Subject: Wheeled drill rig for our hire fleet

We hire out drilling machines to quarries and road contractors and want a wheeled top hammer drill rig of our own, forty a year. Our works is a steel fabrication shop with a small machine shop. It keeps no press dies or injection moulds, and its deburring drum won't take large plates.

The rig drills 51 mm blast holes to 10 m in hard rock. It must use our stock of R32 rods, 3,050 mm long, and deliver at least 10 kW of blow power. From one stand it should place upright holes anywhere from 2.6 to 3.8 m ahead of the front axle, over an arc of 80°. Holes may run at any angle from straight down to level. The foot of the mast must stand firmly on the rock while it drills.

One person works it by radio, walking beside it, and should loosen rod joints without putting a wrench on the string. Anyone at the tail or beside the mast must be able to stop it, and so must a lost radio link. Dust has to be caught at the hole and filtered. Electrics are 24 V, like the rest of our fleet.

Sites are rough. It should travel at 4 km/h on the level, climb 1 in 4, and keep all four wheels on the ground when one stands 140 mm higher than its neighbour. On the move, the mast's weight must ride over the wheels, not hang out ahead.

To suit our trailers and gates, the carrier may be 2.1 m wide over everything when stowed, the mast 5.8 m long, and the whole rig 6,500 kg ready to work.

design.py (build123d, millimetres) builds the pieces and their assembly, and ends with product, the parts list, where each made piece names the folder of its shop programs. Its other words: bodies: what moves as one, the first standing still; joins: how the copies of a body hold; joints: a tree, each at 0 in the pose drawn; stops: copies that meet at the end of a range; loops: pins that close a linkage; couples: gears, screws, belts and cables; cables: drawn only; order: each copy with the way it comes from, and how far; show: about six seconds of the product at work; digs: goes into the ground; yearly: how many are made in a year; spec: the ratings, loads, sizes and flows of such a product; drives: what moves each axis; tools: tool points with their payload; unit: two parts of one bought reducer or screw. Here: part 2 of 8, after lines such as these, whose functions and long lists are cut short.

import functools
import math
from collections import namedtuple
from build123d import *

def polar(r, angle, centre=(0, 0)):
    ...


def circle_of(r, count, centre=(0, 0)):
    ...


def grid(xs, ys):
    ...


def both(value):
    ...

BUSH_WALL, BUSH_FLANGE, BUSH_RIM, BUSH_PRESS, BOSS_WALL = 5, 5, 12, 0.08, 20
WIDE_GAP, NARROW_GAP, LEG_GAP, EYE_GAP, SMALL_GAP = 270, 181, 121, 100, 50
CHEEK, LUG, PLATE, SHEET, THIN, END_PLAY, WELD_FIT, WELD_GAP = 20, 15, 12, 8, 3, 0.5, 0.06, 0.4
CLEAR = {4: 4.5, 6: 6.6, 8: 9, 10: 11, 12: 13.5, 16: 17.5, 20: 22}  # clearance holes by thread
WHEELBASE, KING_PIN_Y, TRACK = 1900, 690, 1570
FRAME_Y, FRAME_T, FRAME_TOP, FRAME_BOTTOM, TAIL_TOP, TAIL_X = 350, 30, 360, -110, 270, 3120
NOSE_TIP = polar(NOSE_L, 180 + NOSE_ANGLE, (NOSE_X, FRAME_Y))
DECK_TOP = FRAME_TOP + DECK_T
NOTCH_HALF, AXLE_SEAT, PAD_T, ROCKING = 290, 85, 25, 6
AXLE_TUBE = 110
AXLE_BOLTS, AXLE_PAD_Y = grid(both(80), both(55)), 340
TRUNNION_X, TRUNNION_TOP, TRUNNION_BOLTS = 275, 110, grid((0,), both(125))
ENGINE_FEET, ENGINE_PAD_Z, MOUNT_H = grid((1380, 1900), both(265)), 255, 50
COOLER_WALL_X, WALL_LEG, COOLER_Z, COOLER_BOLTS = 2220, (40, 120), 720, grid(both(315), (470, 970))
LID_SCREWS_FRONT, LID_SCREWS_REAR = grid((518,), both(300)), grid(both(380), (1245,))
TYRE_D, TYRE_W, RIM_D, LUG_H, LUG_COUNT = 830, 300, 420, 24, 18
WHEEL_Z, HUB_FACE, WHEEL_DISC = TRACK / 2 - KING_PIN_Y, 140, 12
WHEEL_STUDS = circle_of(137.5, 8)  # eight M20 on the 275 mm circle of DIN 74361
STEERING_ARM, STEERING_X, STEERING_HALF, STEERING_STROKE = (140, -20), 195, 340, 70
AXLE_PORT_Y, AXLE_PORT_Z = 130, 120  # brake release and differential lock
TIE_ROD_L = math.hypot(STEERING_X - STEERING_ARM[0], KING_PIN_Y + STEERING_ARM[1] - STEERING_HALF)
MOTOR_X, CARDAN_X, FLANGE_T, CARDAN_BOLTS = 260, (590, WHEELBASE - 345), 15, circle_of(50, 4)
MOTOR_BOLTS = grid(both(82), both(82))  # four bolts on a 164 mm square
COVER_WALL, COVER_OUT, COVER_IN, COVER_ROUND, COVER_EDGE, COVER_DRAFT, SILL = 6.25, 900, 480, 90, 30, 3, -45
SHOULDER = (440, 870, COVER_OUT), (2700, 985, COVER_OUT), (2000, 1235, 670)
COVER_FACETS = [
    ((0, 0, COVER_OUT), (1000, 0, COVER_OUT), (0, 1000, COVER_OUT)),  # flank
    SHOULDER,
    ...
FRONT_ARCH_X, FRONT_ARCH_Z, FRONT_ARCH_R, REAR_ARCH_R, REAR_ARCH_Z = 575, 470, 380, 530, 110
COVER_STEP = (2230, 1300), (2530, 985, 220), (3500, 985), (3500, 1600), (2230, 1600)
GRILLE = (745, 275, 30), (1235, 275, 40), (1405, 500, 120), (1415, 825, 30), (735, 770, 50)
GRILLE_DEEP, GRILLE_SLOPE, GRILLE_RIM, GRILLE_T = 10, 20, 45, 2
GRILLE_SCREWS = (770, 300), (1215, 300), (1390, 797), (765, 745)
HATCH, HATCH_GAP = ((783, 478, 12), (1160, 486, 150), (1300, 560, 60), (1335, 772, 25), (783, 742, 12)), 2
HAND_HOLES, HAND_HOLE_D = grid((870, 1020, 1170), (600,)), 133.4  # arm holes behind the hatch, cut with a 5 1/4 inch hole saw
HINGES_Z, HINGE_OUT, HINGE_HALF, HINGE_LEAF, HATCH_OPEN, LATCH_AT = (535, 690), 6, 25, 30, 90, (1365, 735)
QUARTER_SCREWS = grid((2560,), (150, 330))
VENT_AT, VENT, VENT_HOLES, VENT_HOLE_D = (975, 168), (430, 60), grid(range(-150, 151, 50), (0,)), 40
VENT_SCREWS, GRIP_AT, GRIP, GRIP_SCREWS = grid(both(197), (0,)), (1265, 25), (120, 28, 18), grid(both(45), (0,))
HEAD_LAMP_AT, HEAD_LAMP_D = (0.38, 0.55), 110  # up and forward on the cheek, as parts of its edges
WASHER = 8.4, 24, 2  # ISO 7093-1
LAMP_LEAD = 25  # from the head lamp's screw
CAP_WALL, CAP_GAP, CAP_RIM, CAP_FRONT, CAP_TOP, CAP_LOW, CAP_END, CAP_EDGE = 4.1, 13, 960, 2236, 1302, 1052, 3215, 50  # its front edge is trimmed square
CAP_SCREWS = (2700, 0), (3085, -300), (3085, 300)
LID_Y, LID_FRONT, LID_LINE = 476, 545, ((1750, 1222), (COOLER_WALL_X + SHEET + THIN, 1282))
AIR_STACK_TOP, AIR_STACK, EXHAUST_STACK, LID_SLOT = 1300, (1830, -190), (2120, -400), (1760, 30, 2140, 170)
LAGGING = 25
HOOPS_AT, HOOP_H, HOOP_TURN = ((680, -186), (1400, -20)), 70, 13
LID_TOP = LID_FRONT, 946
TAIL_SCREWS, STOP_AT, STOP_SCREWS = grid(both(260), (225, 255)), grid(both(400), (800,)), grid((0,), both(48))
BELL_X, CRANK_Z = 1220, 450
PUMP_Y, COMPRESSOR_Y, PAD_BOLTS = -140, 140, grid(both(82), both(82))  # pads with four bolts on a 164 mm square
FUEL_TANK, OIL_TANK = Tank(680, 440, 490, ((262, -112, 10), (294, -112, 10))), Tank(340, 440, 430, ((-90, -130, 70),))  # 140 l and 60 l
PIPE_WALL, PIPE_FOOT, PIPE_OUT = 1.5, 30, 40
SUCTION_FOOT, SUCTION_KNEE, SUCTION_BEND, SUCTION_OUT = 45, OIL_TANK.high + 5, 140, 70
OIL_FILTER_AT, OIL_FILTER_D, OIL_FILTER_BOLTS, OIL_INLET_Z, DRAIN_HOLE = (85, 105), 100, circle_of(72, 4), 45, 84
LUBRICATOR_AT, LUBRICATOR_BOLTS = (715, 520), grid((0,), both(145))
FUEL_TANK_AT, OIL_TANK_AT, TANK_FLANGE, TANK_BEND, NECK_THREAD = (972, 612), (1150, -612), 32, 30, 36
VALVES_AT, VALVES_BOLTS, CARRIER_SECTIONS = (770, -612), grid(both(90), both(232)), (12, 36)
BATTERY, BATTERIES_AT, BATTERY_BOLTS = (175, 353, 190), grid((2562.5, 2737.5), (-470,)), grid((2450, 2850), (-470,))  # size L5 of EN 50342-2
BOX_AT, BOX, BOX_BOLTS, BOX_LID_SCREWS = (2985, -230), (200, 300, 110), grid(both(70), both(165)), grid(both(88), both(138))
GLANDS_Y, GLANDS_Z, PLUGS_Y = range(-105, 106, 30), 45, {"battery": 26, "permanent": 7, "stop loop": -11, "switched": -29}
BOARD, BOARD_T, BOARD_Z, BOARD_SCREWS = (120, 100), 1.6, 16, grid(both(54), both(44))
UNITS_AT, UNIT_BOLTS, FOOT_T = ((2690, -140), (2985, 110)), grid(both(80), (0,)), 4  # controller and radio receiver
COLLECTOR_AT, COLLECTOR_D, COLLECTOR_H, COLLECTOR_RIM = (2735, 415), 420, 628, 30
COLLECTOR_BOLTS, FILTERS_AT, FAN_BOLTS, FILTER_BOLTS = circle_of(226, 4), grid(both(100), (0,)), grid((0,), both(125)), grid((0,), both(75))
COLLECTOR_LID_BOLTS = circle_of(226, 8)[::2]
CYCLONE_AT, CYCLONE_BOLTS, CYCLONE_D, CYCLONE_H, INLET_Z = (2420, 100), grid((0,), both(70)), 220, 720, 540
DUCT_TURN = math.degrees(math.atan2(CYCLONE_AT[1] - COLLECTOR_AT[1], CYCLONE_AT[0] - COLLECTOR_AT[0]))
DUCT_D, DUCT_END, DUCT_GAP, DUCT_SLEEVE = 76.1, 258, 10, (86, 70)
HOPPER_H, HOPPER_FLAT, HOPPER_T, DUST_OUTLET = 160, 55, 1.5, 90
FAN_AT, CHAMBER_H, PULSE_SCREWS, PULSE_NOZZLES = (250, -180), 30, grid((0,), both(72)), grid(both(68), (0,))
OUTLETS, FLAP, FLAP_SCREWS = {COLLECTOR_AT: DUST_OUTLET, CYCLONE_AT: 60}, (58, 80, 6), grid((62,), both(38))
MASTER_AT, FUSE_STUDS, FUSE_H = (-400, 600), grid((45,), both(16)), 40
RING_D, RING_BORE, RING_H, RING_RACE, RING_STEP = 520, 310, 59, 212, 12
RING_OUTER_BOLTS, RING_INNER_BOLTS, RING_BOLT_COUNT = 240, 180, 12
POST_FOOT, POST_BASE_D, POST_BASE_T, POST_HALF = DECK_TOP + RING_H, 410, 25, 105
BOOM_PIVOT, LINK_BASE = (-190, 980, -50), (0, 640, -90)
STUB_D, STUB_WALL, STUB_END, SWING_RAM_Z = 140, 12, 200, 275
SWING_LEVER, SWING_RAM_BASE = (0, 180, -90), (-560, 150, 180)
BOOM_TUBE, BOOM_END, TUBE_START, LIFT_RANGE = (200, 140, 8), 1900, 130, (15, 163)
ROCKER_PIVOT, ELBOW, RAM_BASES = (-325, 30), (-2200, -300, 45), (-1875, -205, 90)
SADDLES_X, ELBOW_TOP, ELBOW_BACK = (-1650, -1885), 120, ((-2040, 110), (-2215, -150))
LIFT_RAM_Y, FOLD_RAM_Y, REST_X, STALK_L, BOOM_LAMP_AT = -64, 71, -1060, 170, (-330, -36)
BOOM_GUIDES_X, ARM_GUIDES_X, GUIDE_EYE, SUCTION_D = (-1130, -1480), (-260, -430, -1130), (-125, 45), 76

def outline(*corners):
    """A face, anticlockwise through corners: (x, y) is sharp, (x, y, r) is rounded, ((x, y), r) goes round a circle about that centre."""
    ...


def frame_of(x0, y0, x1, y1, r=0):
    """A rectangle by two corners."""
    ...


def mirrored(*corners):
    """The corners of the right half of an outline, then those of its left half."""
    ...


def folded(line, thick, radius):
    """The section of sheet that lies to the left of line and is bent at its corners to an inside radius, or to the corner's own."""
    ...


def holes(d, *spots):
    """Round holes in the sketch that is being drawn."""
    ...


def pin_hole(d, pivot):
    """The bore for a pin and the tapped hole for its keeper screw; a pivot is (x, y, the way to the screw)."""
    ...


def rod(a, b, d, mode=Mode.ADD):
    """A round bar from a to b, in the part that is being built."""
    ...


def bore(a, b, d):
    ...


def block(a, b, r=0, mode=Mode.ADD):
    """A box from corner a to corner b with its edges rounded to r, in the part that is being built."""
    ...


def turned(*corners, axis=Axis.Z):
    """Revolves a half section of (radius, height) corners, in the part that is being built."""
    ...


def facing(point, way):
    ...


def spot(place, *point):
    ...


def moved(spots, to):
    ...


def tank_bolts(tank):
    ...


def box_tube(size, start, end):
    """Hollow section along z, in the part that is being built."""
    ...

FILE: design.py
# Axles: the steering cylinder lies toward +x, the pinion toward -x


def axle_body(nose):
    """Bowl, tubes, king pin yokes, pinion nose and steering cylinder, in the part that is being built."""
    inner = KING_PIN_Y - 120
    turned((0, -inner), (AXLE_TUBE / 2, -inner), (AXLE_TUBE / 2, -230), (100, -200), (110, -90), (140, -50, 30), (140, 50, 30), (110, 90), (100, 200), (AXLE_TUBE / 2, 230), (AXLE_TUBE / 2, inner), (0, inner), axis=Axis.Y)
    turned((0, -nose), (55, -nose), (55, -235), (95, -130), (0, -130), axis=Axis.X)
    rod((STEERING_X, -190, 0), (STEERING_X, 190, 0), 90)
    block((100, -60, -35), (STEERING_X, 60, 35))
    for side in (-1, 1):
        rod((0, side * AXLE_PORT_Y, 60), (0, side * AXLE_PORT_Y, AXLE_PORT_Z), 26)
        block((-60, side * (inner - 45), -150), (60, side * inner, 150), 10)
        for z in (-150, 106):
            extrude(Pos(0, 0, z) * outline((-50, side * (inner - 20)), (50, side * (inner - 20)), ((0, side * KING_PIN_Y), 42)) if side > 0 else
                    Pos(0, 0, z) * outline((50, side * (inner - 20)), (-50, side * (inner - 20)), ((0, side * KING_PIN_Y), 42)), 44)
        bore((0, side * KING_PIN_Y, -150), (0, side * KING_PIN_Y, 150), 44)


def axle_bores(nose):
    bore((0, -KING_PIN_Y, 0), (0, KING_PIN_Y, 0), 30.1)
    bore((0, -12, 0), (0, 12, 0), 200)
    bore((-nose, 0, 0), (-90, 0, 0), 40.1)
    bore((-152, 0, 0), (-128, 0, 0), 62)
    bore((STEERING_X, -190, 0), (STEERING_X, 190, 0), 40.1)
    bore((STEERING_X, -STEERING_STROKE - 20, 0), (STEERING_X, STEERING_STROKE + 20, 0), 72)


def make_front_axle():
    with BuildPart() as axle:
        axle_body(MOTOR_X)
        block((-MOTOR_X, -100, -100), (25 - MOTOR_X, 100, 100))
        for y in both(AXLE_PAD_Y):
            block((-105, y - 80, AXLE_SEAT - 25), (105, y + 80, AXLE_SEAT))
            block((-50, y - 80, 0), (50, y + 80, AXLE_SEAT))
            for u, v in moved(AXLE_BOLTS, (0, y)):
                bore((u, v, 0), (u, v, AXLE_SEAT), CLEAR[20])
        for y, z in MOTOR_BOLTS:
            bore((-MOTOR_X, y, z), (25 - MOTOR_X, y, z), 12)
        axle_bores(MOTOR_X)
    return axle.part


def make_rear_axle():
    with BuildPart() as axle:
        axle_body(TRUNNION_X + 45)
        rod((STEERING_X, 0, 0), (TRUNNION_X + 45, 0, 0), 110)
        for x in both(TRUNNION_X):
            rod((x * (1 - 42 / TRUNNION_X), 0, 0), (x * (1 - 30.5 / TRUNNION_X), 0, 0), 135)
        axle_bores(TRUNNION_X + 45)
    return axle.part


def make_trunnion_block():
    with BuildPart() as trunnion:
        rod((-30, 0, 0), (30, 0, 0), 160)
        block((-30, -80, 0), (30, 80, TRUNNION_TOP))
        block((-30, -155, TRUNNION_TOP - 25), (30, 155, TRUNNION_TOP))
        bore((-30, 0, 0), (30, 0, 0), 110.1)
        for x, y in TRUNNION_BOLTS:
            bore((x, y, 0), (x, y, TRUNNION_TOP), CLEAR[20])
    return trunnion.part


def make_axle_shaft():
    """Crown wheel and half shafts, with the differential locked and a constant-velocity joint on each king pin."""
    with BuildPart() as shaft:
        rod((0, -KING_PIN_Y, 0), (0, KING_PIN_Y, 0), 30)
        rod((0, -11.5, 0), (0, 11.5, 0), 198)
        with Locations(*((0, y, 0) for y in both(KING_PIN_Y))):
            Sphere(25)
    return shaft.part


def pinion(end):
    rod((-end, 0, 0), (-99.2, 0, 0), 40)
    rod((-151.5, 0, 0), (-128.5, 0, 0), 60)


def make_front_pinion():
    with BuildPart() as shaft:
        pinion(MOTOR_X)
    return shaft.part


def make_rear_pinion():
    end = WHEELBASE - CARDAN_X[1]
    with BuildPart() as shaft:
        pinion(end)
        rod((-end, 0, 0), (FLANGE_T - end, 0, 0), 125)
        for y, z in CARDAN_BOLTS:
            bore((-end, y, z), (FLANGE_T - end, y, z), 10)
    return shaft.part


def make_steering_rod():
    with BuildPart() as ram:
        rod((0, 30 - STEERING_HALF, 0), (0, STEERING_HALF - 30, 0), 40)
        rod((0, -20, 0), (0, 20, 0), 71.9)
        for side in (-1, 1):
            block((-20, side * (STEERING_HALF - 45), -26), (20, side * (STEERING_HALF + 18), 26))
            block((-20, side * (STEERING_HALF - 26), -12.5), (20, side * (STEERING_HALF + 18), 12.5), mode=Mode.SUBTRACT)
            rod((0, side * STEERING_HALF, -20), (0, side * STEERING_HALF, 20), 19.9)
    return ram.part


def make_tie_rod():
    with BuildPart() as tie:
        rod((0, 0, 0), (TIE_ROD_L, 0, 0), 22)
        for x in (0, TIE_ROD_L):
            rod((x, -12, 0), (x, 12, 0), 44)
            bore((x, -12, 0), (x, 12, 0), 20)
    return tie.part


def make_swivel():
    """About the king pin, which lies along y; z points out along the wheel's axis."""
    x, z = STEERING_ARM
    with BuildPart() as swivel:
        turned((62, -45), (105, -45), (105, 85), (28, 85), (28, 45), (62, 45))
        for side in (-1, 1):
            rod((0, side * 80, 0), (0, side * 105.5, 0), 80)
            rod((0, side * 80, 0), (0, side * 150, 0), 43.9)
            block((90, side * 12.5, z - 20), (x + 20, side * 28, z + 20))
        rod((x, -20, z), (x, 20, z), 19.9)
    return swivel.part


def make_hub():
    with BuildPart() as hub:
        turned((0, 25.2), (27.95, 25.2), (27.95, 36), (40, 36), (40, 44.5), (27.95, 44.5), (27.95, 85.5), (100, 85.5), (100, HUB_FACE - 14), (165, HUB_FACE - 14), (165, HUB_FACE),
               (110, HUB_FACE), (110, 170), (104, 235, 16), (0, 240))
        for x, y in WHEEL_STUDS:
            rod((x, y, HUB_FACE), (x, y, HUB_FACE + 36), 20)
    return hub.part


def make_rim():
    seat, near, far = RIM_D / 2, WHEEL_Z - 125, WHEEL_Z + 125
    with BuildPart() as rim:
        turned((110.5, HUB_FACE), (seat - 12, HUB_FACE), (seat - 8, near - 8, 6), (seat + 20, near - 8), (seat + 20, near), (seat, near), (seat, far), (seat + 20, far), (seat + 20, far + 8),
               (seat - 8, far + 8, 6), (seat - 25, HUB_FACE + WHEEL_DISC, 12), (110.5, HUB_FACE + WHEEL_DISC))
        for x, y in WHEEL_STUDS:
            bore((x, y, HUB_FACE), (x, y, HUB_FACE + WHEEL_DISC), CLEAR[20])
    return rim.part


@functools.cache
def make_tyre():
    seat, tread, half = RIM_D / 2, TYRE_D / 2, TYRE_W / 2
    crown = tread - LUG_H
    with BuildPart() as lug:
        turned((crown - 10, 10 - half), (crown - 10, half - 50), (crown - 50, half - 14), (crown - 42, half + 4), (tread - 26, half + 4), (tread - 6, half - 16), (tread, 60), (tread, 10 - half))
        with BuildSketch(Plane.YZ):
            add(outline((-62, -12), (-28, -22), (22, 75), (30, half + 8), (-22, half + 8), (-26, 85)))
        extrude(amount=tread + 5, mode=Mode.INTERSECT)
    with BuildPart() as tyre:
        wall = [(seat, 125), (seat + 22, 125), (295, half + 6, 110), (crown - 28, half - 8), (crown - 8, half - 24), (crown, half - 50)]
        inside = [(seat, 108), (295, half - 20), (crown - 45, half - 30), (crown - 22, half - 60)]
        turned(*((r, -z, *more) for r, z, *more in wall), *reversed(wall), *inside, *((r, -z) for r, z in reversed(inside)))
        other = mirror(lug.part, Plane.XY, mode=Mode.PRIVATE)
        add([one.rotate(Axis.Z, (k + shift) * 360 / LUG_COUNT) for k in range(LUG_COUNT) for one, shift in ((lug.part, 0), (other, 0.5))])
    return tyre.part


def make_travel_motor():
    """Along x from its flange; the shaft runs through."""
    length = CARDAN_X[0] - FLANGE_T - 10 - MOTOR_X
    with BuildPart() as motor:
        block((0, -100, -100), (20, 100, 100))
        rod((20, 0, 0), (length, 0, 0), 130)
        block((95, -90, -85), (length - 40, 90, 85), 20)
        bore((0, 0, 0), (length, 0, 0), 40.1)
        bore((100, 0, 0), (200, 0, 0), 120)
        for y, z in MOTOR_BOLTS:
            bore((0, y, z), (20, y, z), CLEAR[12])
    return motor.part


def make_travel_rotor():
    end = CARDAN_X[0] - MOTOR_X
    with BuildPart() as rotor:
        rod((0, 0, 0), (end, 0, 0), 40)
        rod((100.5, 0, 0), (199.5, 0, 0), 118)
        rod((end - FLANGE_T, 0, 0), (end, 0, 0), 125)
        for y, z in CARDAN_BOLTS:
            bore((end - FLANGE_T, y, z), (end, y, z), 10)
    return rotor.part


def make_cardan_shaft():
    end = (CARDAN_X[1] - CARDAN_X[0]) / 2
    with BuildPart() as shaft:
        half = [(62.5, end), (62.5, end - 10), (28, end - 10), (28, end - 70), (48, end - 80), (48, end - 140), (35, end - 160)]
        turned((0, -end), *((r, -x) for r, x in half), *reversed(half), (0, end), axis=Axis.X)
        for x in both(end - 110):
            rod((x, -56, 0), (x, 56, 0), 34)
            rod((x, 0, -56), (x, 0, 56), 34)
        for y, z in CARDAN_BOLTS:
            bore((-end, y, z), (10 - end, y, z), CLEAR[10])
            bore((end, y, z), (end - 10, y, z), CLEAR[10])
    return shaft.part


# Hood


def facet(points, inside):
    a, b, c = map(Vector, points)
    out = (b - a).cross(c - a).normalized()
    return Plane(a, z_dir=out if out.dot(a - inside) > 0 else -out)


def faceted(planes, inside, inset):
    """A block cut back to facets, with every edge between them rounded; inset shrinks it all round."""
    with BuildPart() as hull:
        with Locations(inside):
            Box(4000, 3000, 1600)
        for plane in planes:
            split(bisect_by=plane.offset(-COVER_ROUND), keep=Keep.BOTTOM)
        offset(amount=COVER_ROUND - inset, kind=Kind.ARC)
    return hull.part


def grown(face, by):
    return Face(face.outer_wire().offset_2d(by)) if by else face


@functools.cache
def cover_skin(inset):
    """The left cover as a solid; with its wall as inset, the shape that it is formed over."""
    inside = Vector(1600, 500, 700)
    hull = faceted([facet(points, inside) for points in COVER_FACETS], inside, inset)
    front_arch = outline((-300, -400), (FRONT_ARCH_X, -400), (FRONT_ARCH_X, FRONT_ARCH_Z, FRONT_ARCH_R), (-300, FRONT_ARCH_Z))
    rear_arch = outline((WHEELBASE - REAR_ARCH_R, -400), (WHEELBASE + REAR_ARCH_R, -400), ((WHEELBASE, REAR_ARCH_Z), REAR_ARCH_R))
    with BuildPart() as skin:
        add(hull)
        split(bisect_by=Plane.XY.offset(COVER_IN - 40))
        split(bisect_by=Plane.ZX.offset(SILL - 30))
        for opening in (front_arch, rear_arch, outline(*COVER_STEP)):
            extrude(Pos(0, 0, COVER_OUT + 10) * grown(opening, inset), 600, dir=(0, 0, -1), taper=COVER_DRAFT, mode=Mode.SUBTRACT)
            fillet([e for e in skin.edges(Select.NEW) if e.center().Z > COVER_IN - 39 and e.center().Y > SILL - 29], COVER_EDGE - inset)
        flank, slope = COVER_OUT - inset, math.radians(GRILLE_SLOPE)
        mouth = grown(outline(*GRILLE), GRILLE_RIM + inset * math.tan(slope / 2))
        extrude(Pos(0, 0, flank) * mouth, GRILLE_DEEP, dir=(0, 0, -1), taper=90 - GRILLE_SLOPE, mode=Mode.SUBTRACT)
        dish = [e for e in skin.edges() if mouth.bounding_box().min.X - 1 < e.bounding_box().min.X and e.bounding_box().max.X < mouth.bounding_box().max.X + 1 and e.bounding_box().size.Z < 0.01 and e.center().Z > flank - GRILLE_DEEP - 1 and mouth.distance_to((e.center().X, e.center().Y, 0)) < 1]
        fillet([e for e in dish if e.center().Z < flank - 1], 60 + inset)
        fillet([e for e in dish if e.center().Z > flank - 1], 40 - inset)
    return skin.part


def head_lamp_place():
    """On the cheek of the left cover, in the cover's own coordinates."""
    low, high, nose = map(Vector, COVER_FACETS[4])
    return facing(low + (high - low) * HEAD_LAMP_AT[1] + (nose - low) * HEAD_LAMP_AT[0], facet(COVER_FACETS[4], Vector(1600, 500, 700)).z_dir)


@functools.cache
def make_left_cover():
    outside, inside, lamp = cover_skin(0), cover_skin(COVER_WALL), head_lamp_place()
    with BuildPart() as cover:
        add(outside)
        add(inside, mode=Mode.SUBTRACT)
        split(bisect_by=Plane.XY.offset(COVER_IN))
        split(bisect_by=Plane.ZX.offset(SILL))
        with BuildSketch(Plane.XY.offset(COVER_OUT)):
            with Locations(*GRILLE_SCREWS, *QUARTER_SCREWS, *moved(VENT_SCREWS, VENT_AT), *moved(GRIP_SCREWS, GRIP_AT)):
                Circle(CLEAR[8] / 2)
            with Locations(*HAND_HOLES):
                Circle(HAND_HOLE_D / 2)
            with Locations(*moved(VENT_HOLES, VENT_AT)):
                Circle(VENT_HOLE_D / 2)
        extrude(amount=-30, mode=Mode.SUBTRACT)
        for y in 0, LAMP_LEAD:
            bore(spot(lamp, 0, y, 5), spot(lamp, 0, y, -20), CLEAR[8])
    return cover.part


def make_right_cover():
    left = make_left_cover()
    with BuildPart() as cover:
        add(left)
        mirror(about=Plane.XZ, mode=Mode.REPLACE)
    return cover.part


def make_grille():
    with BuildPart() as grille:
        with BuildSketch():
            add(outline(*GRILLE))
            add(grown(outline(*HATCH), HATCH_GAP), mode=Mode.SUBTRACT)
            SlotArc(Edge.make_three_point_arc((775, 440), (1150, 455), (1375, 580)).trim(0, 0.78), 24, mode=Mode.SUBTRACT)
            with Locations((1025, 380)):
                SlotOverall(520, 24, mode=Mode.SUBTRACT)
            holes(CLEAR[8], *GRILLE_SCREWS)
        extrude(amount=GRILLE_T)
    return grille.part


def make_hatch():
    """The grille's mesh panel opens on the filler caps, the oil filter and the lubricator."""
    with BuildPart() as hatch:
        with BuildSketch():
            add(outline(*HATCH))
            with Locations(*grid((1055,), range(580, 730, 20))):
                SlotOverall(450, 4, mode=Mode.SUBTRACT)  # mesh
            with Locations(*grid((1015,), range(520, 570, 20))):
                SlotOverall(370, 4, mode=Mode.SUBTRACT)
            with Locations((1299, 670)):
                SlotOverall(60, 20, rotation=90, mode=Mode.SUBTRACT)  # for a finger
        extrude(amount=GRILLE_T)
    return hatch.part


def make_vent():
    with BuildPart() as vent:
        with BuildSketch():
            RectangleRounded(*VENT, 12)
            with GridLocations(0, 10, 1, 4):
                SlotOverall(VENT[0] - 80, 5, mode=Mode.SUBTRACT)  # mesh
            holes(CLEAR[8], *VENT_SCREWS)
        extrude(amount=GRILLE_T)
    return vent.part


def make_grip():
    with BuildPart() as grip:
        long, high, out = GRIP
        block((-long / 2, -high / 2, 0), (long / 2, high / 2, out), 3)
        block((-32, -high, 0), (32, high, out - 5), mode=Mode.SUBTRACT)
        for x, y in GRIP_SCREWS:
            bore((x, y, 0), (x, y, out - 4), 8)
    return grip.part


def make_hinge_foot():
    """About its pin, which lies along y."""
    with BuildPart() as foot:
        block((-HINGE_LEAF, -HINGE_HALF, -HINGE_OUT), (-7, HINGE_HALF, 3 - HINGE_OUT))
        rod((0, -HINGE_HALF, 0), (0, HINGE_HALF, 0), 5)
        for side in (-1, 1):
            rod((0, side * 10.2, 0), (0, side * HINGE_HALF, 0), 10)
            block((-9, side * 10.2, -4), (0, side * HINGE_HALF, 0))
            block((-3, side * 10.2, 0), (3, side * HINGE_HALF, 18))  # stop
    return foot.part


def make_hinge_leaf():
    with BuildPart() as leaf:
        block((7, -HINGE_HALF, -HINGE_OUT), (HINGE_LEAF, HINGE_HALF, 3 - HINGE_OUT))
        rod((0, -10, 0), (0, 10, 0), 10)
        block((0, -10, -4), (9, 10, -1))
        bore((0, -10, 0), (0, 10, 0), 5.04)
    return leaf.part


def make_latch_foot():
    with BuildPart() as foot:
        turned((0, 0), (12, 0), (12, 2), (4, 2), (4, 7.1), (8, 7.1), (8, 9), (0, 9))
    return foot.part


def make_latch_tongue():
    with BuildPart() as tongue:
        extrude(Pos(0, 0, 2.05) * outline(((0, 0), 12), ((-47, 0), 8)), 5)
        block((-52, -5, 0.1), (-40, 5, 3))
        block((-45, -2, 7), (-14, 2, 18), 1)
        bore((0, 0, 0), (0, 0, 8), 8.04)
    return tongue.part


@functools.cache
def cap_skin(inset):
    inside = Vector(2500, 0, 1000)
    sides = [[(x, side * y, z) for x, z, y in points] for points in (SHOULDER, ((0, CAP_RIM, COVER_OUT), (1000, CAP_RIM, COVER_OUT), (0, CAP_RIM + 100, COVER_OUT - 9)),
             ((2700, CAP_RIM, COVER_OUT), (3170, CAP_RIM, COVER_IN), (2690, CAP_RIM + 100, COVER_OUT))) for side in (-1, 1)]
    end = facet(((CAP_END, 0, CAP_RIM), (CAP_END, 100, CAP_RIM), (CAP_END - 9, 0, CAP_RIM + 100)), inside)
    hull = faceted([facet(points, inside).offset(CAP_GAP) for points in sides] + [end], inside, inset)
    sky = outline((2000, CAP_TOP), (2290, CAP_TOP, 130), (2570, CAP_LOW, 220), (3500, CAP_LOW), (3500, 2200), (2000, 2200))
    with BuildPart() as skin:
        add(hull)
        split(bisect_by=Plane.XY.offset(CAP_RIM - 30))
        split(bisect_by=Plane.YZ.offset(CAP_FRONT - 40))
        extrude(Plane.XZ * grown(sky, inset), 1000, both=True, mode=Mode.SUBTRACT)
        fillet([e for e in skin.edges(Select.NEW) if e.center().X > CAP_FRONT - 39], CAP_EDGE - inset)
    return skin.part


def make_tail_cap():
    outside, inside = cap_skin(0), cap_skin(CAP_WALL)
    with BuildPart() as cap:
        add(outside)
        add(inside, mode=Mode.SUBTRACT)
        split(bisect_by=Plane.XY.offset(CAP_RIM))
        split(bisect_by=Plane.YZ.offset(CAP_FRONT))
        for x, y in CAP_SCREWS:
            bore((x, y, CAP_LOW + 5), (x, y, CAP_LOW - 20), CLEAR[8])
    return cap.part


def make_lid():
    """Drawn in side view: foot, front wall, long slope, crown and rear flange."""
    knee, end = LID_LINE
    with BuildPart() as lid:
        with BuildSketch():
            add(folded([(end[0], end[1] - 65), end, knee, LID_TOP, (LID_FRONT, DECK_TOP + THIN), (LID_FRONT - 50, DECK_TOP + THIN)], THIN, 5))
        extrude(amount=LID_Y, both=True)
        for x, y in LID_SCREWS_FRONT:
            bore((x, DECK_TOP, y), (x, DECK_TOP + THIN, y), CLEAR[8])
        for y, z in LID_SCREWS_REAR:
            bore((end[0], z, y), (end[0] - THIN, z, y), CLEAR[8])
        with BuildSketch(Plane.YZ.offset(LID_FRONT)):
            with Locations((620, 0)):
                RectangleRounded(240, 420, 40)  # the boom's hoses
        extrude(amount=THIN, mode=Mode.SUBTRACT)
        crown = Plane((*knee, 0), x_dir=Vector(*end) - knee, z_dir=(Vector(*end) - knee).rotate(Axis.Z, 90))
        with BuildSketch(crown):
            for (x, y), d in ((AIR_STACK, 110), (EXHAUST_STACK, 70 + 2 * LAGGING)):
                with Locations((x - knee[0], y)):
                    Circle(d / 2)
            add(frame_of(LID_SLOT[0] - knee[0] + 20, LID_SLOT[1], LID_SLOT[2] - knee[0], LID_SLOT[3], 50))
        extrude(amount=-THIN, mode=Mode.SUBTRACT)
    return lid.part


def make_hose_hoop():
    """Holds the suction hose on the lid."""
    with BuildPart() as hoop:
        with BuildSketch():
            add(outline((-40, 0), (40, 0), ((0, HOOP_H), SUCTION_D / 2 + 20)))
            holes(SUCTION_D + 12, (0, HOOP_H))
        extrude(amount=SHEET)
    return hoop.part


def make_bay_wall():
    with BuildPart() as wall:
        with BuildSketch():
            add(outline((LID_FRONT, FRONT_ARCH_Z - 10), (LID_FRONT, 935), (380, 895, 100), (175, 780, 60), (110, FRONT_ARCH_Z - 10, 20)))
        extrude(amount=THIN)
    return wall.part


def make_tail_panel():
    """Drawn in side view, with a flange under the cap."""
    x, top = TAIL_X + FRAME_T, CAP_LOW - CAP_WALL
    with BuildPart() as panel:
        with BuildSketch():
            add(folded([(x + SHEET, 200), (x + SHEET, top), (CAP_SCREWS[1][0] - 25, top)], SHEET, 34))
        extrude(amount=LID_Y, both=True)
        with BuildSketch(Plane.YZ.offset(x)):
            with Locations(*grid(range(420, 930, 50), both(165))):
                SlotOverall(300, 26, rotation=90)  # cooling air
            with Locations(*((z, y) for y, z in TAIL_SCREWS)):
                Circle(CLEAR[10] / 2)
            with Locations(*((z, -y) for at in (*STOP_AT, MASTER_AT) for y, z in moved(STOP_SCREWS, at))):
                Circle(3)
            with Locations(*((z, y) for y, z in STOP_AT)):
                Circle(10)
            with Locations((MASTER_AT[1], -MASTER_AT[0])):
                Circle(26)
        extrude(amount=SHEET, mode=Mode.SUBTRACT)
        for u, y in CAP_SCREWS[1:]:
            bore((u, top, y), (u, top - SHEET, y), 8)
    return panel.part


def make_head_lamp():
    with BuildPart() as lamp:
        turned((0, 18), (4, 18), (4, 0), (HEAD_LAMP_D / 2, 0), (HEAD_LAMP_D / 2, 16, 6), (HEAD_LAMP_D / 2 - 12, 18), (25, 26, 60), (0, 26))
    return lamp.part


def make_stop_station():
    with BuildPart() as station:
        block((-36, -36, 0), (36, 36, 50), 5)
        block((-15, -58, 0), (15, 58, 5))
        for x, y in STOP_SCREWS:
            bore((x, y, 0), (x, y, 5), CLEAR[6])
    return station.part


def make_stop_button():
    with BuildPart() as button:
        turned((0, 50), (14, 50), (14, 62), (20, 62), (20, 76, 9), (0, 76))
    return button.part


# Power pack, in the carrier's coordinates


def make_engine():
    with BuildPart() as engine:
        block((BELL_X + 130, -150, 300), (1950, 150, 720), 20)  # block
        block((BELL_X + 200, -120, 190), (1900, 120, 320), 30)  # sump
        block((BELL_X + 150, -125, 700), (1930, 125, 860), 15)  # head
        block((BELL_X + 170, -85, 850), (1910, 85, 925), 25)  # rocker cover
        rod((BELL_X + 30, 0, CRANK_Z), (BELL_X + 140, 0, CRANK_Z), 420)  # flywheel housing, SAE 4
        block((BELL_X, -260, CRANK_Z - 115), (BELL_X + 50, 260, CRANK_Z + 115))  # pump drive
        rod((1420, -150, 780), (1860, -150, 780), 70)  # exhaust manifold
        rod((1560, -230, 760), (1720, -230, 760), 140)  # turbocharger
        rod((1420, 155, 790), (1860, 155, 790), 80)  # inlet manifold
        rod((1790, 215, 620), (1960, 215, 620), 140)  # alternator
        rod((1400, -190, 480), (1620, -190, 480), 100)  # starter
        rod((1560, 190, 440), (1560, 190, 600), 95)  # fuel filter
        for z, d in ((CRANK_Z, 180), (COOLER_Z - 50, 130)):
            rod((1940, 0, z), (1985, 0, z), d)  # pulleys
        foot = ENGINE_PAD_Z + MOUNT_H
        for x, y in ENGINE_FEET:
            block((x - 40, y / 2, foot), (x + 40, y * 1.16, foot + 15))
            bore((x, y, foot), (x, y, foot + 15), CLEAR[12])
        for y, z in moved(PAD_BOLTS, (PUMP_Y, CRANK_Z)) + moved(PAD_BOLTS, (COMPRESSOR_Y, CRANK_Z)):
            bore((BELL_X, y, z), (BELL_X + 28, y, z), 12)
    return engine.part


def make_air_cleaner():
    x, y = AIR_STACK
    with BuildPart() as cleaner:
        rod((1500, y, 1015), (x + 70, y, 1015), 190)
        rod((1640, -230, 830), (1640, -230, 960), 80)
        rod((x, y, 1015), (x, y, AIR_STACK_TOP), 90)
    return cleaner.part


def make_rain_cap():
    with BuildPart() as cap:
        turned((45, -35), (78, -35), (78, 60, 20), (0, 66), (0, 0), (45, 0))
    return cap.part


def make_silencer():
    """Lagged with glass fibre in a stainless skin, up through the lid."""
    x, y = EXHAUST_STACK
    with BuildPart() as silencer:
        rod((1730 - LAGGING, y, 900), (x + 60 + LAGGING, y, 900), 150 + 2 * LAGGING)
        rod((x, y, 900), (x, y, 1310), 60 + 2 * LAGGING)
        rod((1720, -230, 760), (1770, -230, 760), 60)
        rod((1755, -230, 760), (1770, y, 880), 56)
        rod((x, y, 900), (x, y, 1360), 60)
        bore((x, y, 1200), (x, y, 1360), 54)
    return silencer.part


def make_engine_mount():
    with BuildPart() as mount:
        turned((0, -18), (6, -18), (6, 0), (37, 0), (37, 4), (32, MOUNT_H / 2), (37, MOUNT_H - 4), (37, MOUNT_H), (6, MOUNT_H), (6, MOUNT_H + 30), (0, MOUNT_H + 30))
    return mount.part


def pad_flange():
    """Along -x from the engine's pump drive, in the part that is being built."""
    block((-20, -100, -100), (0, 100, 100))
    for y, z in PAD_BOLTS:
        bore((-20, y, z), (0, y, z), CLEAR[12])


def make_pumps():
    with BuildPart() as pumps:
        pad_flange()
        rod((-20, 0, 0), (-560, 0, 0), 110)
        block((-270, -88, -90), (-95, 88, 110), 20)  # travel pump
        block((-215, -30, 110), (-150, 30, 145))  # its displacement control
        rod((-182, -65, 128), (-182, 65, 128), 32)
        block((-460, -82, -85), (-290, 82, 95), 20)  # main pump
        block((-520, -60, -65), (-475, 60, 65), 10)  # gear pumps for cooler fan and dust fan
        block((-575, -60, -65), (-530, 60, 65), 10)
        rod((-552, 0, 0), (-552, -125, 0), 34)  # the dust fan's unloading valve
    return pumps.part


def make_compressor():
    with BuildPart() as compressor:
        pad_flange()
        rod((-20, 0, 0), (-100, 0, 0), 120)
        block((-380, -95, -90), (-95, 95, 100), 35)  # screws
        rod((-470, 0, -90), (-470, 0, 330), 200)  # oil separator
        rod((-200, 0, 90), (-200, 0, 260), 130)  # inlet filter
    return compressor.part


def make_cooler():
    """Stands in front of its wall, toward -x."""
    with BuildPart() as cooler:
        block((-110, -290, -300), (0, 290, 300))
        block((-8, -335, -280), (0, 335, 280))
        for z in range(-240, 250, 40):
            block((-6, -265, z - 8), (0, 265, z + 8), mode=Mode.SUBTRACT)  # core
        turned((250, -110), (265, -110), (265, -190), (250, -190), axis=Axis.X)
        rod((-110, 0, 0), (-215, 0, 0), 110)  # fan motor
        for k in range(7):
            with Locations(Rot(k * 360 / 7, 0, 0) * Location((-155, 0, 145), (0, 0, 30))):
                Box(4, 110, 190)
        for y, z in COOLER_BOLTS:
            bore((-8, y, z - COOLER_Z), (0, y, z - COOLER_Z), CLEAR[8])
    return cooler.part


def make_tank_shell(tank):
    """Drawn as seen from behind; it stands on the tank's bottom."""
    with BuildPart() as shell:
        with BuildSketch():
            add(folded([(tank.wide / 2, 0), (tank.wide / 2, tank.high), (-tank.wide / 2, tank.high), (-tank.wide / 2, 0)], THIN, TANK_BEND))
        extrude(amount=tank.long / 2, both=True)
        bore((0, tank.high, 0), (0, tank.high - THIN, 0), NECK_THREAD + 4)
        for x, y, d in tank.pipes:
            bore((y, tank.high, x), (y, tank.high - THIN, x), d + WELD_GAP)
        if tank == OIL_TANK:
            x, y = OIL_FILTER_AT
            bore((y, tank.high, x), (y, tank.high - THIN, x), OIL_FILTER_D + 4)
    return shell.part


def make_dip_pipe(tank, k):
    """Welded into the top of its tank, and reaching nearly to the bottom."""
    r = tank.pipes[k][2] / 2
    with BuildPart() as pipe:
        with BuildSketch(Plane.XY.offset(THIN + PIPE_FOOT)):
            Circle(r)
            Circle(r - PIPE_WALL, mode=Mode.SUBTRACT)
        extrude(amount=tank.high - PIPE_FOOT + PIPE_OUT)
    return pipe.part


def make_suction_pipe():
    """Bent toward the pumps; their 180 l/min run at under 1 m/s in it."""
    with BuildPart() as pipe:
        r, foot, knee = OIL_TANK.pipes[0][2] / 2, THIN + SUCTION_FOOT, THIN + SUCTION_KNEE
        with BuildLine(Plane.YZ):
            Line((0, foot), (0, knee))
            bend = JernArc((0, knee), (0, 1), SUCTION_BEND, -90)
            PolarLine(bend @ 1, SUCTION_OUT, 0)
        with BuildSketch(Plane.XY.offset(foot)):
            Circle(r)
            Circle(r - THIN, mode=Mode.SUBTRACT)
        sweep()
    return pipe.part


def make_filter_ring():
    with BuildPart() as ring:
        with BuildSketch():
            RectangleRounded(130, 130, 20)
            holes(OIL_FILTER_D + 4, (0, 0))
            holes(8, *OIL_FILTER_BOLTS)
        extrude(amount=PLATE)
    return ring.part


def make_oil_filter():
    """Hangs in the tank from its flange and lets the oil out near the bottom; the element lifts out under its cap."""
    with BuildPart() as unit:
        with BuildSketch():
            RectangleRounded(130, 130, 20)
            holes(CLEAR[8], *OIL_FILTER_BOLTS)
        extrude(amount=SHEET)
        turned((0, -380), (22, -380), (22, -300), (OIL_FILTER_D / 2, -290), (OIL_FILTER_D / 2, 0), (56, 0), (56, 85, 6), (0, 85))
        rod((0, 0, OIL_INLET_Z), (85, 0, OIL_INLET_Z), 56)
        with BuildSketch(Plane.XY.offset(85)):
            RegularPolygon(16, 6, major_radius=False)
        extrude(amount=14)
    return unit.part


def make_drain_plug():
    with BuildPart() as plug:
        turned((0, -18), (NECK_THREAD / 2, -18), (NECK_THREAD / 2, 0), (22, 0), (22, 4), (0, 4))
        with BuildSketch(Plane.XY.offset(4)):
            RegularPolygon(12, 6, major_radius=False)
        extrude(amount=11)
    return plug.part


def make_lubricator():
    """Meters oil into a thin stream of air for the front of the rock drill."""
    with BuildPart() as unit:
        block((-25, -160, 0), (25, 160, FOOT_T))
        block((-65, -125, 0), (65, 125, 190), 8)
        rod((-20, 125, 130), (-20, 155, 130), 60)  # filler cap
        block((-30, -165, 100), (30, -125, 160))  # pump
        for x, y in LUBRICATOR_BOLTS:
            bore((x, y, 0), (x, y, FOOT_T), CLEAR[8])
    return unit.part


def make_tank_bottom(tank):
    with BuildPart() as bottom:
        with BuildSketch():
            RectangleRounded(tank.long + 20, tank.wide + 2 * TANK_FLANGE, 10)
            holes(CLEAR[8], *tank_bolts(tank))
            if tank == OIL_TANK:
                holes(NECK_THREAD + 4, (0, 0))  # drain
        extrude(amount=THIN)
    return bottom.part


def make_tank_end(tank):
    with BuildPart() as end:
        with BuildSketch():
            add(outline(*mirrored((tank.wide / 2 + 3, 0), (tank.wide / 2 + 3, tank.high + 3, TANK_BEND + 6))))
        extrude(amount=THIN)
    return end.part


def make_filler_neck():
    with BuildPart() as neck:
        turned((NECK_THREAD / 2, 0), (35, 0), (35, 39), (34, 40), (NECK_THREAD / 2, 40))
    return neck.part


def make_filler_cap():
    with BuildPart() as cap:
        turned((0, -18), (NECK_THREAD / 2, -18), (NECK_THREAD / 2, 0), (38, 0), (38, 40, 10), (0, 40))
    return cap.part


def valve_sections(count, pitch, wide, high):
    """A stack of sections along y with a solenoid at each end of each spool, in the part that is being built."""
    for k in range(count):
        y = (k - (count - 1) / 2) * pitch
        block((-wide / 2, y - pitch / 2 + 1, 10), (wide / 2, y + pitch / 2 - 1, high))
        rod((-wide / 2 - 45, y, high / 2), (wide / 2 + 45, y, high / 2), pitch - 8)
    block((-wide / 2 + 5, -count * pitch / 2, 0), (wide / 2 - 5, count * pitch / 2, high - 8))


def make_carrier_valves():
    with BuildPart() as valves:
        block((-110, -245, 0), (110, 245, 12))
        valve_sections(*CARRIER_SECTIONS, 130, 140)
        for x, y in VALVES_BOLTS:
            bore((x, y, 0), (x, y, 12), CLEAR[8])
    return valves.part


# Electrics


def make_battery():
    long, wide, high = BATTERY
    with BuildPart() as battery:
        block((-long / 2, -wide / 2, 0), (long / 2, wide / 2, high), 5)
        for y in both(wide / 2 - 30):
            rod((50, y, high), (50, y, high + 18), 18)
    return battery.part


def make_terminal_fuses():
    """Clamped on the plus pole, with a stud for each fuse."""
    with BuildPart() as fuses:
        block((-18, -30, 0), (62, 30, FUSE_H - 12), 3)
        bore((0, 0, 0), (0, 0, 18), 18)
        for x, y in FUSE_STUDS:
            rod((x, y, 0), (x, y, FUSE_H), 8)
    return fuses.part


def make_master_key():
    with BuildPart() as key:
        rod((0, 0, 50), (0, 0, 58), 40)
        block((-7, -30, 56), (7, 30, 76), 3)
    return key.part


def make_battery_tray():
    long, wide, _ = BATTERY
    half = (BATTERIES_AT[1][0] - BATTERIES_AT[0][0] + long) / 2
    with BuildPart() as tray:
        with BuildSketch():
            RectangleRounded(2 * half + 24, wide + 24, 10)
            Rectangle(2 * half + 0.4, wide + 0.4, mode=Mode.SUBTRACT)
        extrude(amount=PLATE)
    return tray.part


def make_battery_clamp():
    half = (BATTERY_BOLTS[1][0] - BATTERY_BOLTS[0][0]) / 2
    with BuildPart() as clamp:
        with BuildSketch():
            RectangleRounded(2 * half + 36, 50, 10)
            holes(CLEAR[8], *grid(both(half), (0,)))
        extrude(amount=SHEET)
    return clamp.part


def make_cover_washer():
    hole, d, thick = WASHER
    with BuildPart() as washer:
        turned((hole / 2, 0), (d / 2, 0), (d / 2, thick), (hole / 2, thick))
    return washer.part

def make_control_box():
    long, wide, high = BOX
    with BuildPart() as box:
        block((-long / 2, -wide / 2, 0), (long / 2, wide / 2, high))
        block((4 - long / 2, 4 - wide / 2, 4), (long / 2 - 4, wide / 2 - 4, high), mode=Mode.SUBTRACT)
        block((-85, -180, 0), (85, 180, 4))
        for x, y in BOX_BOLTS:
            bore((x, y, 0), (x, y, 4), CLEAR[8])
        for x, y in BOX_LID_SCREWS:
            rod((x, y, 4), (x, y, high), 20)
            bore((x, y, high), (x, y, high - 20), 6)
        for x, y in BOARD_SCREWS:
            rod((x, y, 4), (x, y, BOARD_Z), 9)
            bore((x, y, BOARD_Z), (x, y, 5), 4)
        for y in GLANDS_Y:
            rod((-long / 2 - 16, y, GLANDS_Z), (-long / 2, y, GLANDS_Z), 24)
            bore((-long / 2 - 16, y, GLANDS_Z), (4 - long / 2, y, GLANDS_Z), 15)
    return box.part


def make_control_box_lid():
    with BuildPart() as lid:
        with BuildSketch():
            RectangleRounded(*BOX[:2], 5)
            holes(CLEAR[6], *BOX_LID_SCREWS)
        extrude(amount=4)
    return lid.part


def make_stop_board():
    with BuildPart() as board:
        with BuildSketch():
            Rectangle(*BOARD)
            holes(4.3, *BOARD_SCREWS)
        extrude(amount=BOARD_T)
    return board.part


def control_unit():
    block((-95, -50, 0), (95, 50, FOOT_T))
    block((-65, -70, 0), (65, 70, 55), 6)
    block((-40, -85, 12), (40, -70, 42))  # keyed socket
    for x, y in UNIT_BOLTS:
        bore((x, y, 0), (x, y, FOOT_T), CLEAR[8])


def make_controller():
    with BuildPart() as controller:
        control_unit()
        for x in range(-50, 60, 20):
            block((x - 2, -60, 55), (x + 2, 60, 65))
    return controller.part


def make_receiver():
    with BuildPart() as receiver:
        control_unit()
        rod((0, 40, 55), (0, 40, 260), 10)
    return receiver.part


# Dust collector


def make_collector_casing():
    with BuildPart() as casing:
        with BuildSketch():
            Circle(COLLECTOR_D / 2)
            Circle(COLLECTOR_D / 2 - THIN, mode=Mode.SUBTRACT)
        extrude(amount=COLLECTOR_H)
        bore((0, 0, INLET_Z), (*polar(COLLECTOR_D, DUCT_TURN), INLET_Z), DUCT_D + WELD_GAP)
    return casing.part


def make_inlet_stub():
    """Along z from the casing's axis."""
    with BuildPart() as stub:
        with BuildSketch(Plane.XY.offset(COLLECTOR_D / 2 - 10)):
            Circle(DUCT_D / 2)
            Circle(DUCT_D / 2 - THIN, mode=Mode.SUBTRACT)
        extrude(amount=DUCT_END - COLLECTOR_D / 2 + 10)
    return stub.part


def make_duct_sleeve():
    with BuildPart() as sleeve:
        d, long = DUCT_SLEEVE
        turned((DUCT_D / 2, -long / 2), (d / 2, -long / 2), (d / 2, long / 2), (DUCT_D / 2, long / 2))
        for z in both(long / 2 - 14):
            turned((d / 2 - 1, z - 6), (d / 2 + 1, z - 6), (d / 2 + 1, z + 6), (d / 2 - 1, z + 6))
    return sleeve.part


def hopper_line():
    """The inside of the hopper, from its outlet to its rim."""
    rise = math.atan2(HOPPER_H, COLLECTOR_D / 2 - THIN - HOPPER_FLAT)
    return (DUST_OUTLET / 2, HOPPER_T), (HOPPER_FLAT, HOPPER_T), (COLLECTOR_D / 2 - THIN - HOPPER_T * math.sin(rise) - WELD_FIT, HOPPER_H)


def make_hopper():
    """Welded into the foot of the casing, and bedded on the floor round the outlet."""
    with BuildPart() as hopper:
        revolve(Plane.XZ * folded(hopper_line()[::-1], HOPPER_T, 2 * HOPPER_T), Axis.Z)
    return hopper.part


def make_collector_ring():
    """Bedded on sealant, on the floor and under the lid."""
    with BuildPart() as ring:
        with BuildSketch():
            Circle(COLLECTOR_D / 2 + COLLECTOR_RIM)
            Circle(COLLECTOR_D / 2 - 12, mode=Mode.SUBTRACT)
            holes(8, *COLLECTOR_LID_BOLTS)
            holes(CLEAR[8], *COLLECTOR_BOLTS)
        extrude(amount=SHEET)
    return ring.part


def make_collector_lid():
    with BuildPart() as lid:
        with BuildSketch():
            Circle(COLLECTOR_D / 2 + COLLECTOR_RIM)
            holes(CLEAR[8], *COLLECTOR_LID_BOLTS)
            holes(110, *FILTERS_AT)
            holes(8, *FAN_BOLTS, *(spot for at in FILTERS_AT for spot in moved(FILTER_BOLTS, at)))
        extrude(amount=SHEET)
    return lid.part


def make_filter():
    """Hangs from its flange."""
    with BuildPart() as cartridge:
        turned((55, 0), (55, -470), (0, -470), (0, -480), (92, -480), (92, -60), (64, -40), (64, -FOOT_T), (90, -FOOT_T), (90, 0))
        for x, y in FILTER_BOLTS:
            bore((x, y, 0), (x, y, -FOOT_T), CLEAR[8])
    return cartridge.part


def make_dust_fan():
    with BuildPart() as fan:
        x, y = FAN_AT
        with BuildSketch():
            SlotOverall(350, 190)
            RectangleRounded(50, 280, 15)
            holes(CLEAR[8], *FAN_BOLTS)
        extrude(amount=FOOT_T)
        block((-170, -90, 0), (170, 90, CHAMBER_H), 8)  # clean air chamber
        extrude(outline(((155, -40), 60), (FAN_AT, 60)), 70)  # duct
        rod((x, y, 0), (x, y, 90), 215)
        block((x + 25, y - 170, 15), (x + 105, y, 85))  # outlet
        rod((x, y, 0), (x, y, -60), 80)  # motor
        block((-158, -56, 0), (158, 56, CHAMBER_H - 6), mode=Mode.SUBTRACT)
        extrude(Pos(0, 0, FOOT_T) * outline(((155, -40), 54), (FAN_AT, 54)), 60, mode=Mode.SUBTRACT)
        bore((x, y, FOOT_T), (x, y, 84), 203)
        block((x + 29, y - 170, 19), (x + 101, y, 81), mode=Mode.SUBTRACT)
        for u, v in (spot for at in FILTERS_AT for spot in moved(FILTER_BOLTS, at)):
            bore((u, v, 0), (u, v, 3), 14)  # room for the tips of the filters' bolts
        for u, v in PULSE_SCREWS:
            bore((u, v, CHAMBER_H), (u, v, CHAMBER_H - 16), 8)
        for u, v in PULSE_NOZZLES:
            bore((u, v, CHAMBER_H), (u, v, CHAMBER_H - 6), 20.4)
    return fan.part


def make_pulse_valves():
    """Each valve in turn fires the reservoir's air down one cartridge, which sheds its dust."""
    with BuildPart() as valves:
        block((-20, -85, 0), (20, 85, FOOT_T))
        rod((-85, 0, 36), (85, 0, 36), 68)  # reservoir
        for x, y in PULSE_NOZZLES:
            block((x - 22, y - 28, 0), (x + 22, y + 28, 72), 3)
            rod((x, y, 0), (x, y, -20), 20)
            bore((x, y, 0), (x, y, -20), 14)
        block((-10, -10, 0), (10, 10, 10))
        for x, y in PULSE_SCREWS:
            bore((x, y, 0), (x, y, FOOT_T), CLEAR[8])
    return valves.part


def make_dust_flap():
    """The fan sucks it shut against the floor; when the controller stops the fan, with the flushing air, the dust's weight bends it open."""
    half, heel, thick = FLAP
    with BuildPart() as flap:
        with BuildSketch():
            add(frame_of(-half, -half, heel, half, 15))
            holes(CLEAR[8], *FLAP_SCREWS)
        extrude(amount=thick)
    return flap.part


def make_cyclone():
    """The inlet faces the boom. The air leaves through the tube on its axis, whose branch is in line with the casing's stub."""
    with BuildPart() as cyclone:
        r, z = CYCLONE_D / 2, INLET_Z + SHEET
        end = (*polar(math.dist(COLLECTOR_AT, CYCLONE_AT) - DUCT_END - DUCT_GAP, DUCT_TURN + 180), z)
        inlet, mouth = ((0, 0, CYCLONE_H - 80), (-85, 0, CYCLONE_H + 25)), (0, 0, z - 100)
        block((-45, -88, 0), (45, 88, 6))
        turned((0, 0), (35, 0), (35, 60), (r, 330), (r, CYCLONE_H), (0, CYCLONE_H))
        add(Solid.revolve(Plane.XZ * outline((0, 0), (32, 0), (32, 61), (r - THIN, 331), (r - THIN, CYCLONE_H - THIN), (0, CYCLONE_H - THIN)), 360, Axis.Z), mode=Mode.SUBTRACT)
        rod(*inlet, DUCT_D)
        bore(*inlet, DUCT_D - 2 * THIN)
        rod(mouth, (0, 0, z + 48), DUCT_D + 20)
        rod((0, 0, z), end, DUCT_D)
        bore(mouth, (0, 0, z + 45), DUCT_D + 20 - 2 * THIN)
        bore((0, 0, z), end, DUCT_D - 2 * THIN)
        for x, y in CYCLONE_BOLTS:
            bore((x, y, 0), (x, y, 6), CLEAR[8])
    return cyclone.part


# Post


def make_swing_ring():
    """The outer ring of the slewing bearing, with a ridge for the row of balls."""
    top, middle = RING_H - RING_STEP, RING_H / 2
    with BuildPart() as ring:
        turned((RING_RACE, 0), (RING_D / 2, 0), (RING_D / 2, top), (RING_RACE, top), (RING_RACE, middle + 8), (RING_RACE - 8, middle), (RING_RACE, middle - 8))
        for x, y in circle_of(RING_OUTER_BOLTS, RING_BOLT_COUNT):
            bore((x, y, 0), (x, y, top), CLEAR[16])
    return ring.part


def make_swing_race():
    out, middle = RING_RACE - 0.1, RING_H / 2
    with BuildPart() as ring:
        turned((RING_BORE / 2, RING_STEP), (out, RING_STEP), (out, middle - 8), (out - 8, middle), (out, middle + 8), (out, RING_H), (RING_BORE / 2, RING_H))
        for x, y in circle_of(RING_INNER_BOLTS, RING_BOLT_COUNT):
            bore((x, y, RING_STEP), (x, y, RING_H), 16)
    return ring.part


def make_post_base():
    with BuildPart() as base:
        with BuildSketch():
            Circle(POST_BASE_D / 2)
            holes(CLEAR[16], *circle_of(RING_INNER_BOLTS, RING_BOLT_COUNT))
            holes(40, (0, 0))
        extrude(amount=POST_BASE_T)
    return base.part


def make_post_cheek():
    foot = POST_FOOT + POST_BASE_T
    with BuildPart() as cheek:
        with BuildSketch():
            add(outline((-POST_HALF, foot), (POST_HALF, foot), (POST_HALF, 770, 120), (BOOM_PIVOT[:2], 80), (-215, 880, 60), (-POST_HALF, 700, 200)))
            pin_hole(60, BOOM_PIVOT)
            pin_hole(50, LINK_BASE)
        extrude(amount=CHEEK)
    return cheek.part


def make_post_web():
    with BuildPart() as web:
        with BuildSketch():
            add(frame_of(-NARROW_GAP / 2, POST_FOOT + POST_BASE_T, NARROW_GAP / 2, 720))
        extrude(amount=POST_BASE_T)
    return web.part


def make_post_stub():
    with BuildPart() as stub:
        with BuildSketch():
            Circle(STUB_D / 2)
            Circle(STUB_D / 2 - STUB_WALL, mode=Mode.SUBTRACT)
        extrude(amount=POST_FOOT - STUB_END)
    return stub.part


def make_swing_lever():
    with BuildPart() as lever:
        with BuildSketch():
            add(outline((-STUB_D / 2 - 8, 15), (STUB_D / 2 + 8, 15), (SWING_LEVER[:2], 45)))
            holes(STUB_D, (0, 0))
            pin_hole(40, SWING_LEVER)
        extrude(amount=LUG)
    return lever.part


def ram_lug(reach, wide=60):
    """Stands on its edge, reach from the pin along -x; the keeper screw lies toward that edge."""
    with BuildPart() as lug:
        with BuildSketch():
            add(outline((-reach, wide), (-reach, -wide), ((0, 0), 45)))
            pin_hole(40, (0, 0, 180))
        extrude(amount=LUG)
    return lug.part


def make_swing_lug():
    return ram_lug(SWING_RAM_BASE[0] - NOSE_TIP[0], 48)


# Inner boom


def make_boom_tube():
    with BuildPart() as tube:
        box_tube(BOOM_TUBE, TUBE_START, BOOM_END)
        bore((ROCKER_PIVOT[1], -BOOM_TUBE[1], -ROCKER_PIVOT[0]), (ROCKER_PIVOT[1], BOOM_TUBE[1], -ROCKER_PIVOT[0]), 60 + 2 * BOSS_WALL + WELD_GAP)
    return tube.part


def make_root_plate():
    with BuildPart() as plate:
        with BuildSketch():
            add(outline((-265, 48, 20), (-265, -48, 20), (-205, -68, 100), ((0, 0), 80), (-205, 68, 100)))
            holes(60 + 2 * BOSS_WALL + WELD_FIT, (0, 0))
        extrude(amount=PLATE)
    return plate.part


def make_elbow_saddle():
    high, wide, wall = BOOM_TUBE
    with BuildPart() as saddle:
        with BuildSketch():
            add(frame_of(-WIDE_GAP / 2, 20 - high / 2, WIDE_GAP / 2, ELBOW_TOP - 2))
            add(frame_of(-wide / 2, -high, wide / 2, high / 2, 2 * wall), mode=Mode.SUBTRACT)
        extrude(amount=LUG)
    return saddle.part


def make_elbow_web():
    """Four of them box the cheeks to the tube between the saddles, and pass the cylinders' thrust along it."""
    with BuildPart() as web:
        with BuildSketch():
            add(frame_of(SADDLES_X[1] + LUG, 0, SADDLES_X[0], (WIDE_GAP - BOOM_TUBE[1]) / 2))
        extrude(amount=PLATE)
    return web.part


def make_elbow_cheek():
    start = SADDLES_X[0] + 40
    with BuildPart() as cheek:
        with BuildSketch():
            add(outline((start, -130, 30), (start, ELBOW_TOP + 12, 30), (ELBOW_BACK[0][0] - 20, ELBOW_TOP + 12, 300), (ELBOW[:2], 105), (RAM_BASES[:2], 78)))
            pin_hole(60, ELBOW)
            pin_hole(70, RAM_BASES)
        extrude(amount=CHEEK)
    return cheek.part


def make_elbow_back():
    with BuildPart() as back:
        with BuildSketch():
            add(folded([(SADDLES_X[1] - 20, ELBOW_BACK[0][1]), *ELBOW_BACK], SHEET, 200))
        extrude(amount=WIDE_GAP / 2, both=True)
    return back.part


def make_boom_rest():
    """Shields the lift cylinder from the feed in transport."""
    with BuildPart() as rest:
        with BuildSketch():
            add(folded([(-BOOM_TUBE[1] / 2, 60), (-150, 60), (-150, -310)], SHEET, 20))
        extrude(amount=40, both=True)
    return rest.part


def make_hose_guide():
    """Stands on top of a boom and carries the suction hose beside it."""
    with BuildPart() as guide:
        with BuildSketch():
            add(outline((-72, 0), (30, 0), (30, 25, 10), (GUIDE_EYE, SUCTION_D / 2 + 20), (-85, -20, 6)))
            holes(SUCTION_D + 12, GUIDE_EYE)
        extrude(amount=SHEET)
    return guide.part


def make_lamp_stalk():
    with BuildPart() as stalk:
        with BuildSketch():
            add(outline((-25, 0), (25, 0), ((0, STALK_L), 20)))
            holes(CLEAR[10], (0, STALK_L))
        extrude(amount=SHEET)
    return stalk.part


def make_work_lamp():
    """Its foot is tapped along z; it shines toward -y."""
    with BuildPart() as lamp:
        rod((0, 0, 0), (0, 0, 20), 26)
        block((-45, -30, 15), (45, 12, 105), 10)
        block((-32, 10, 28), (32, 32, 92), 8)
        bore((0, 0, 0), (0, 0, 18), 10)
    return lamp.part
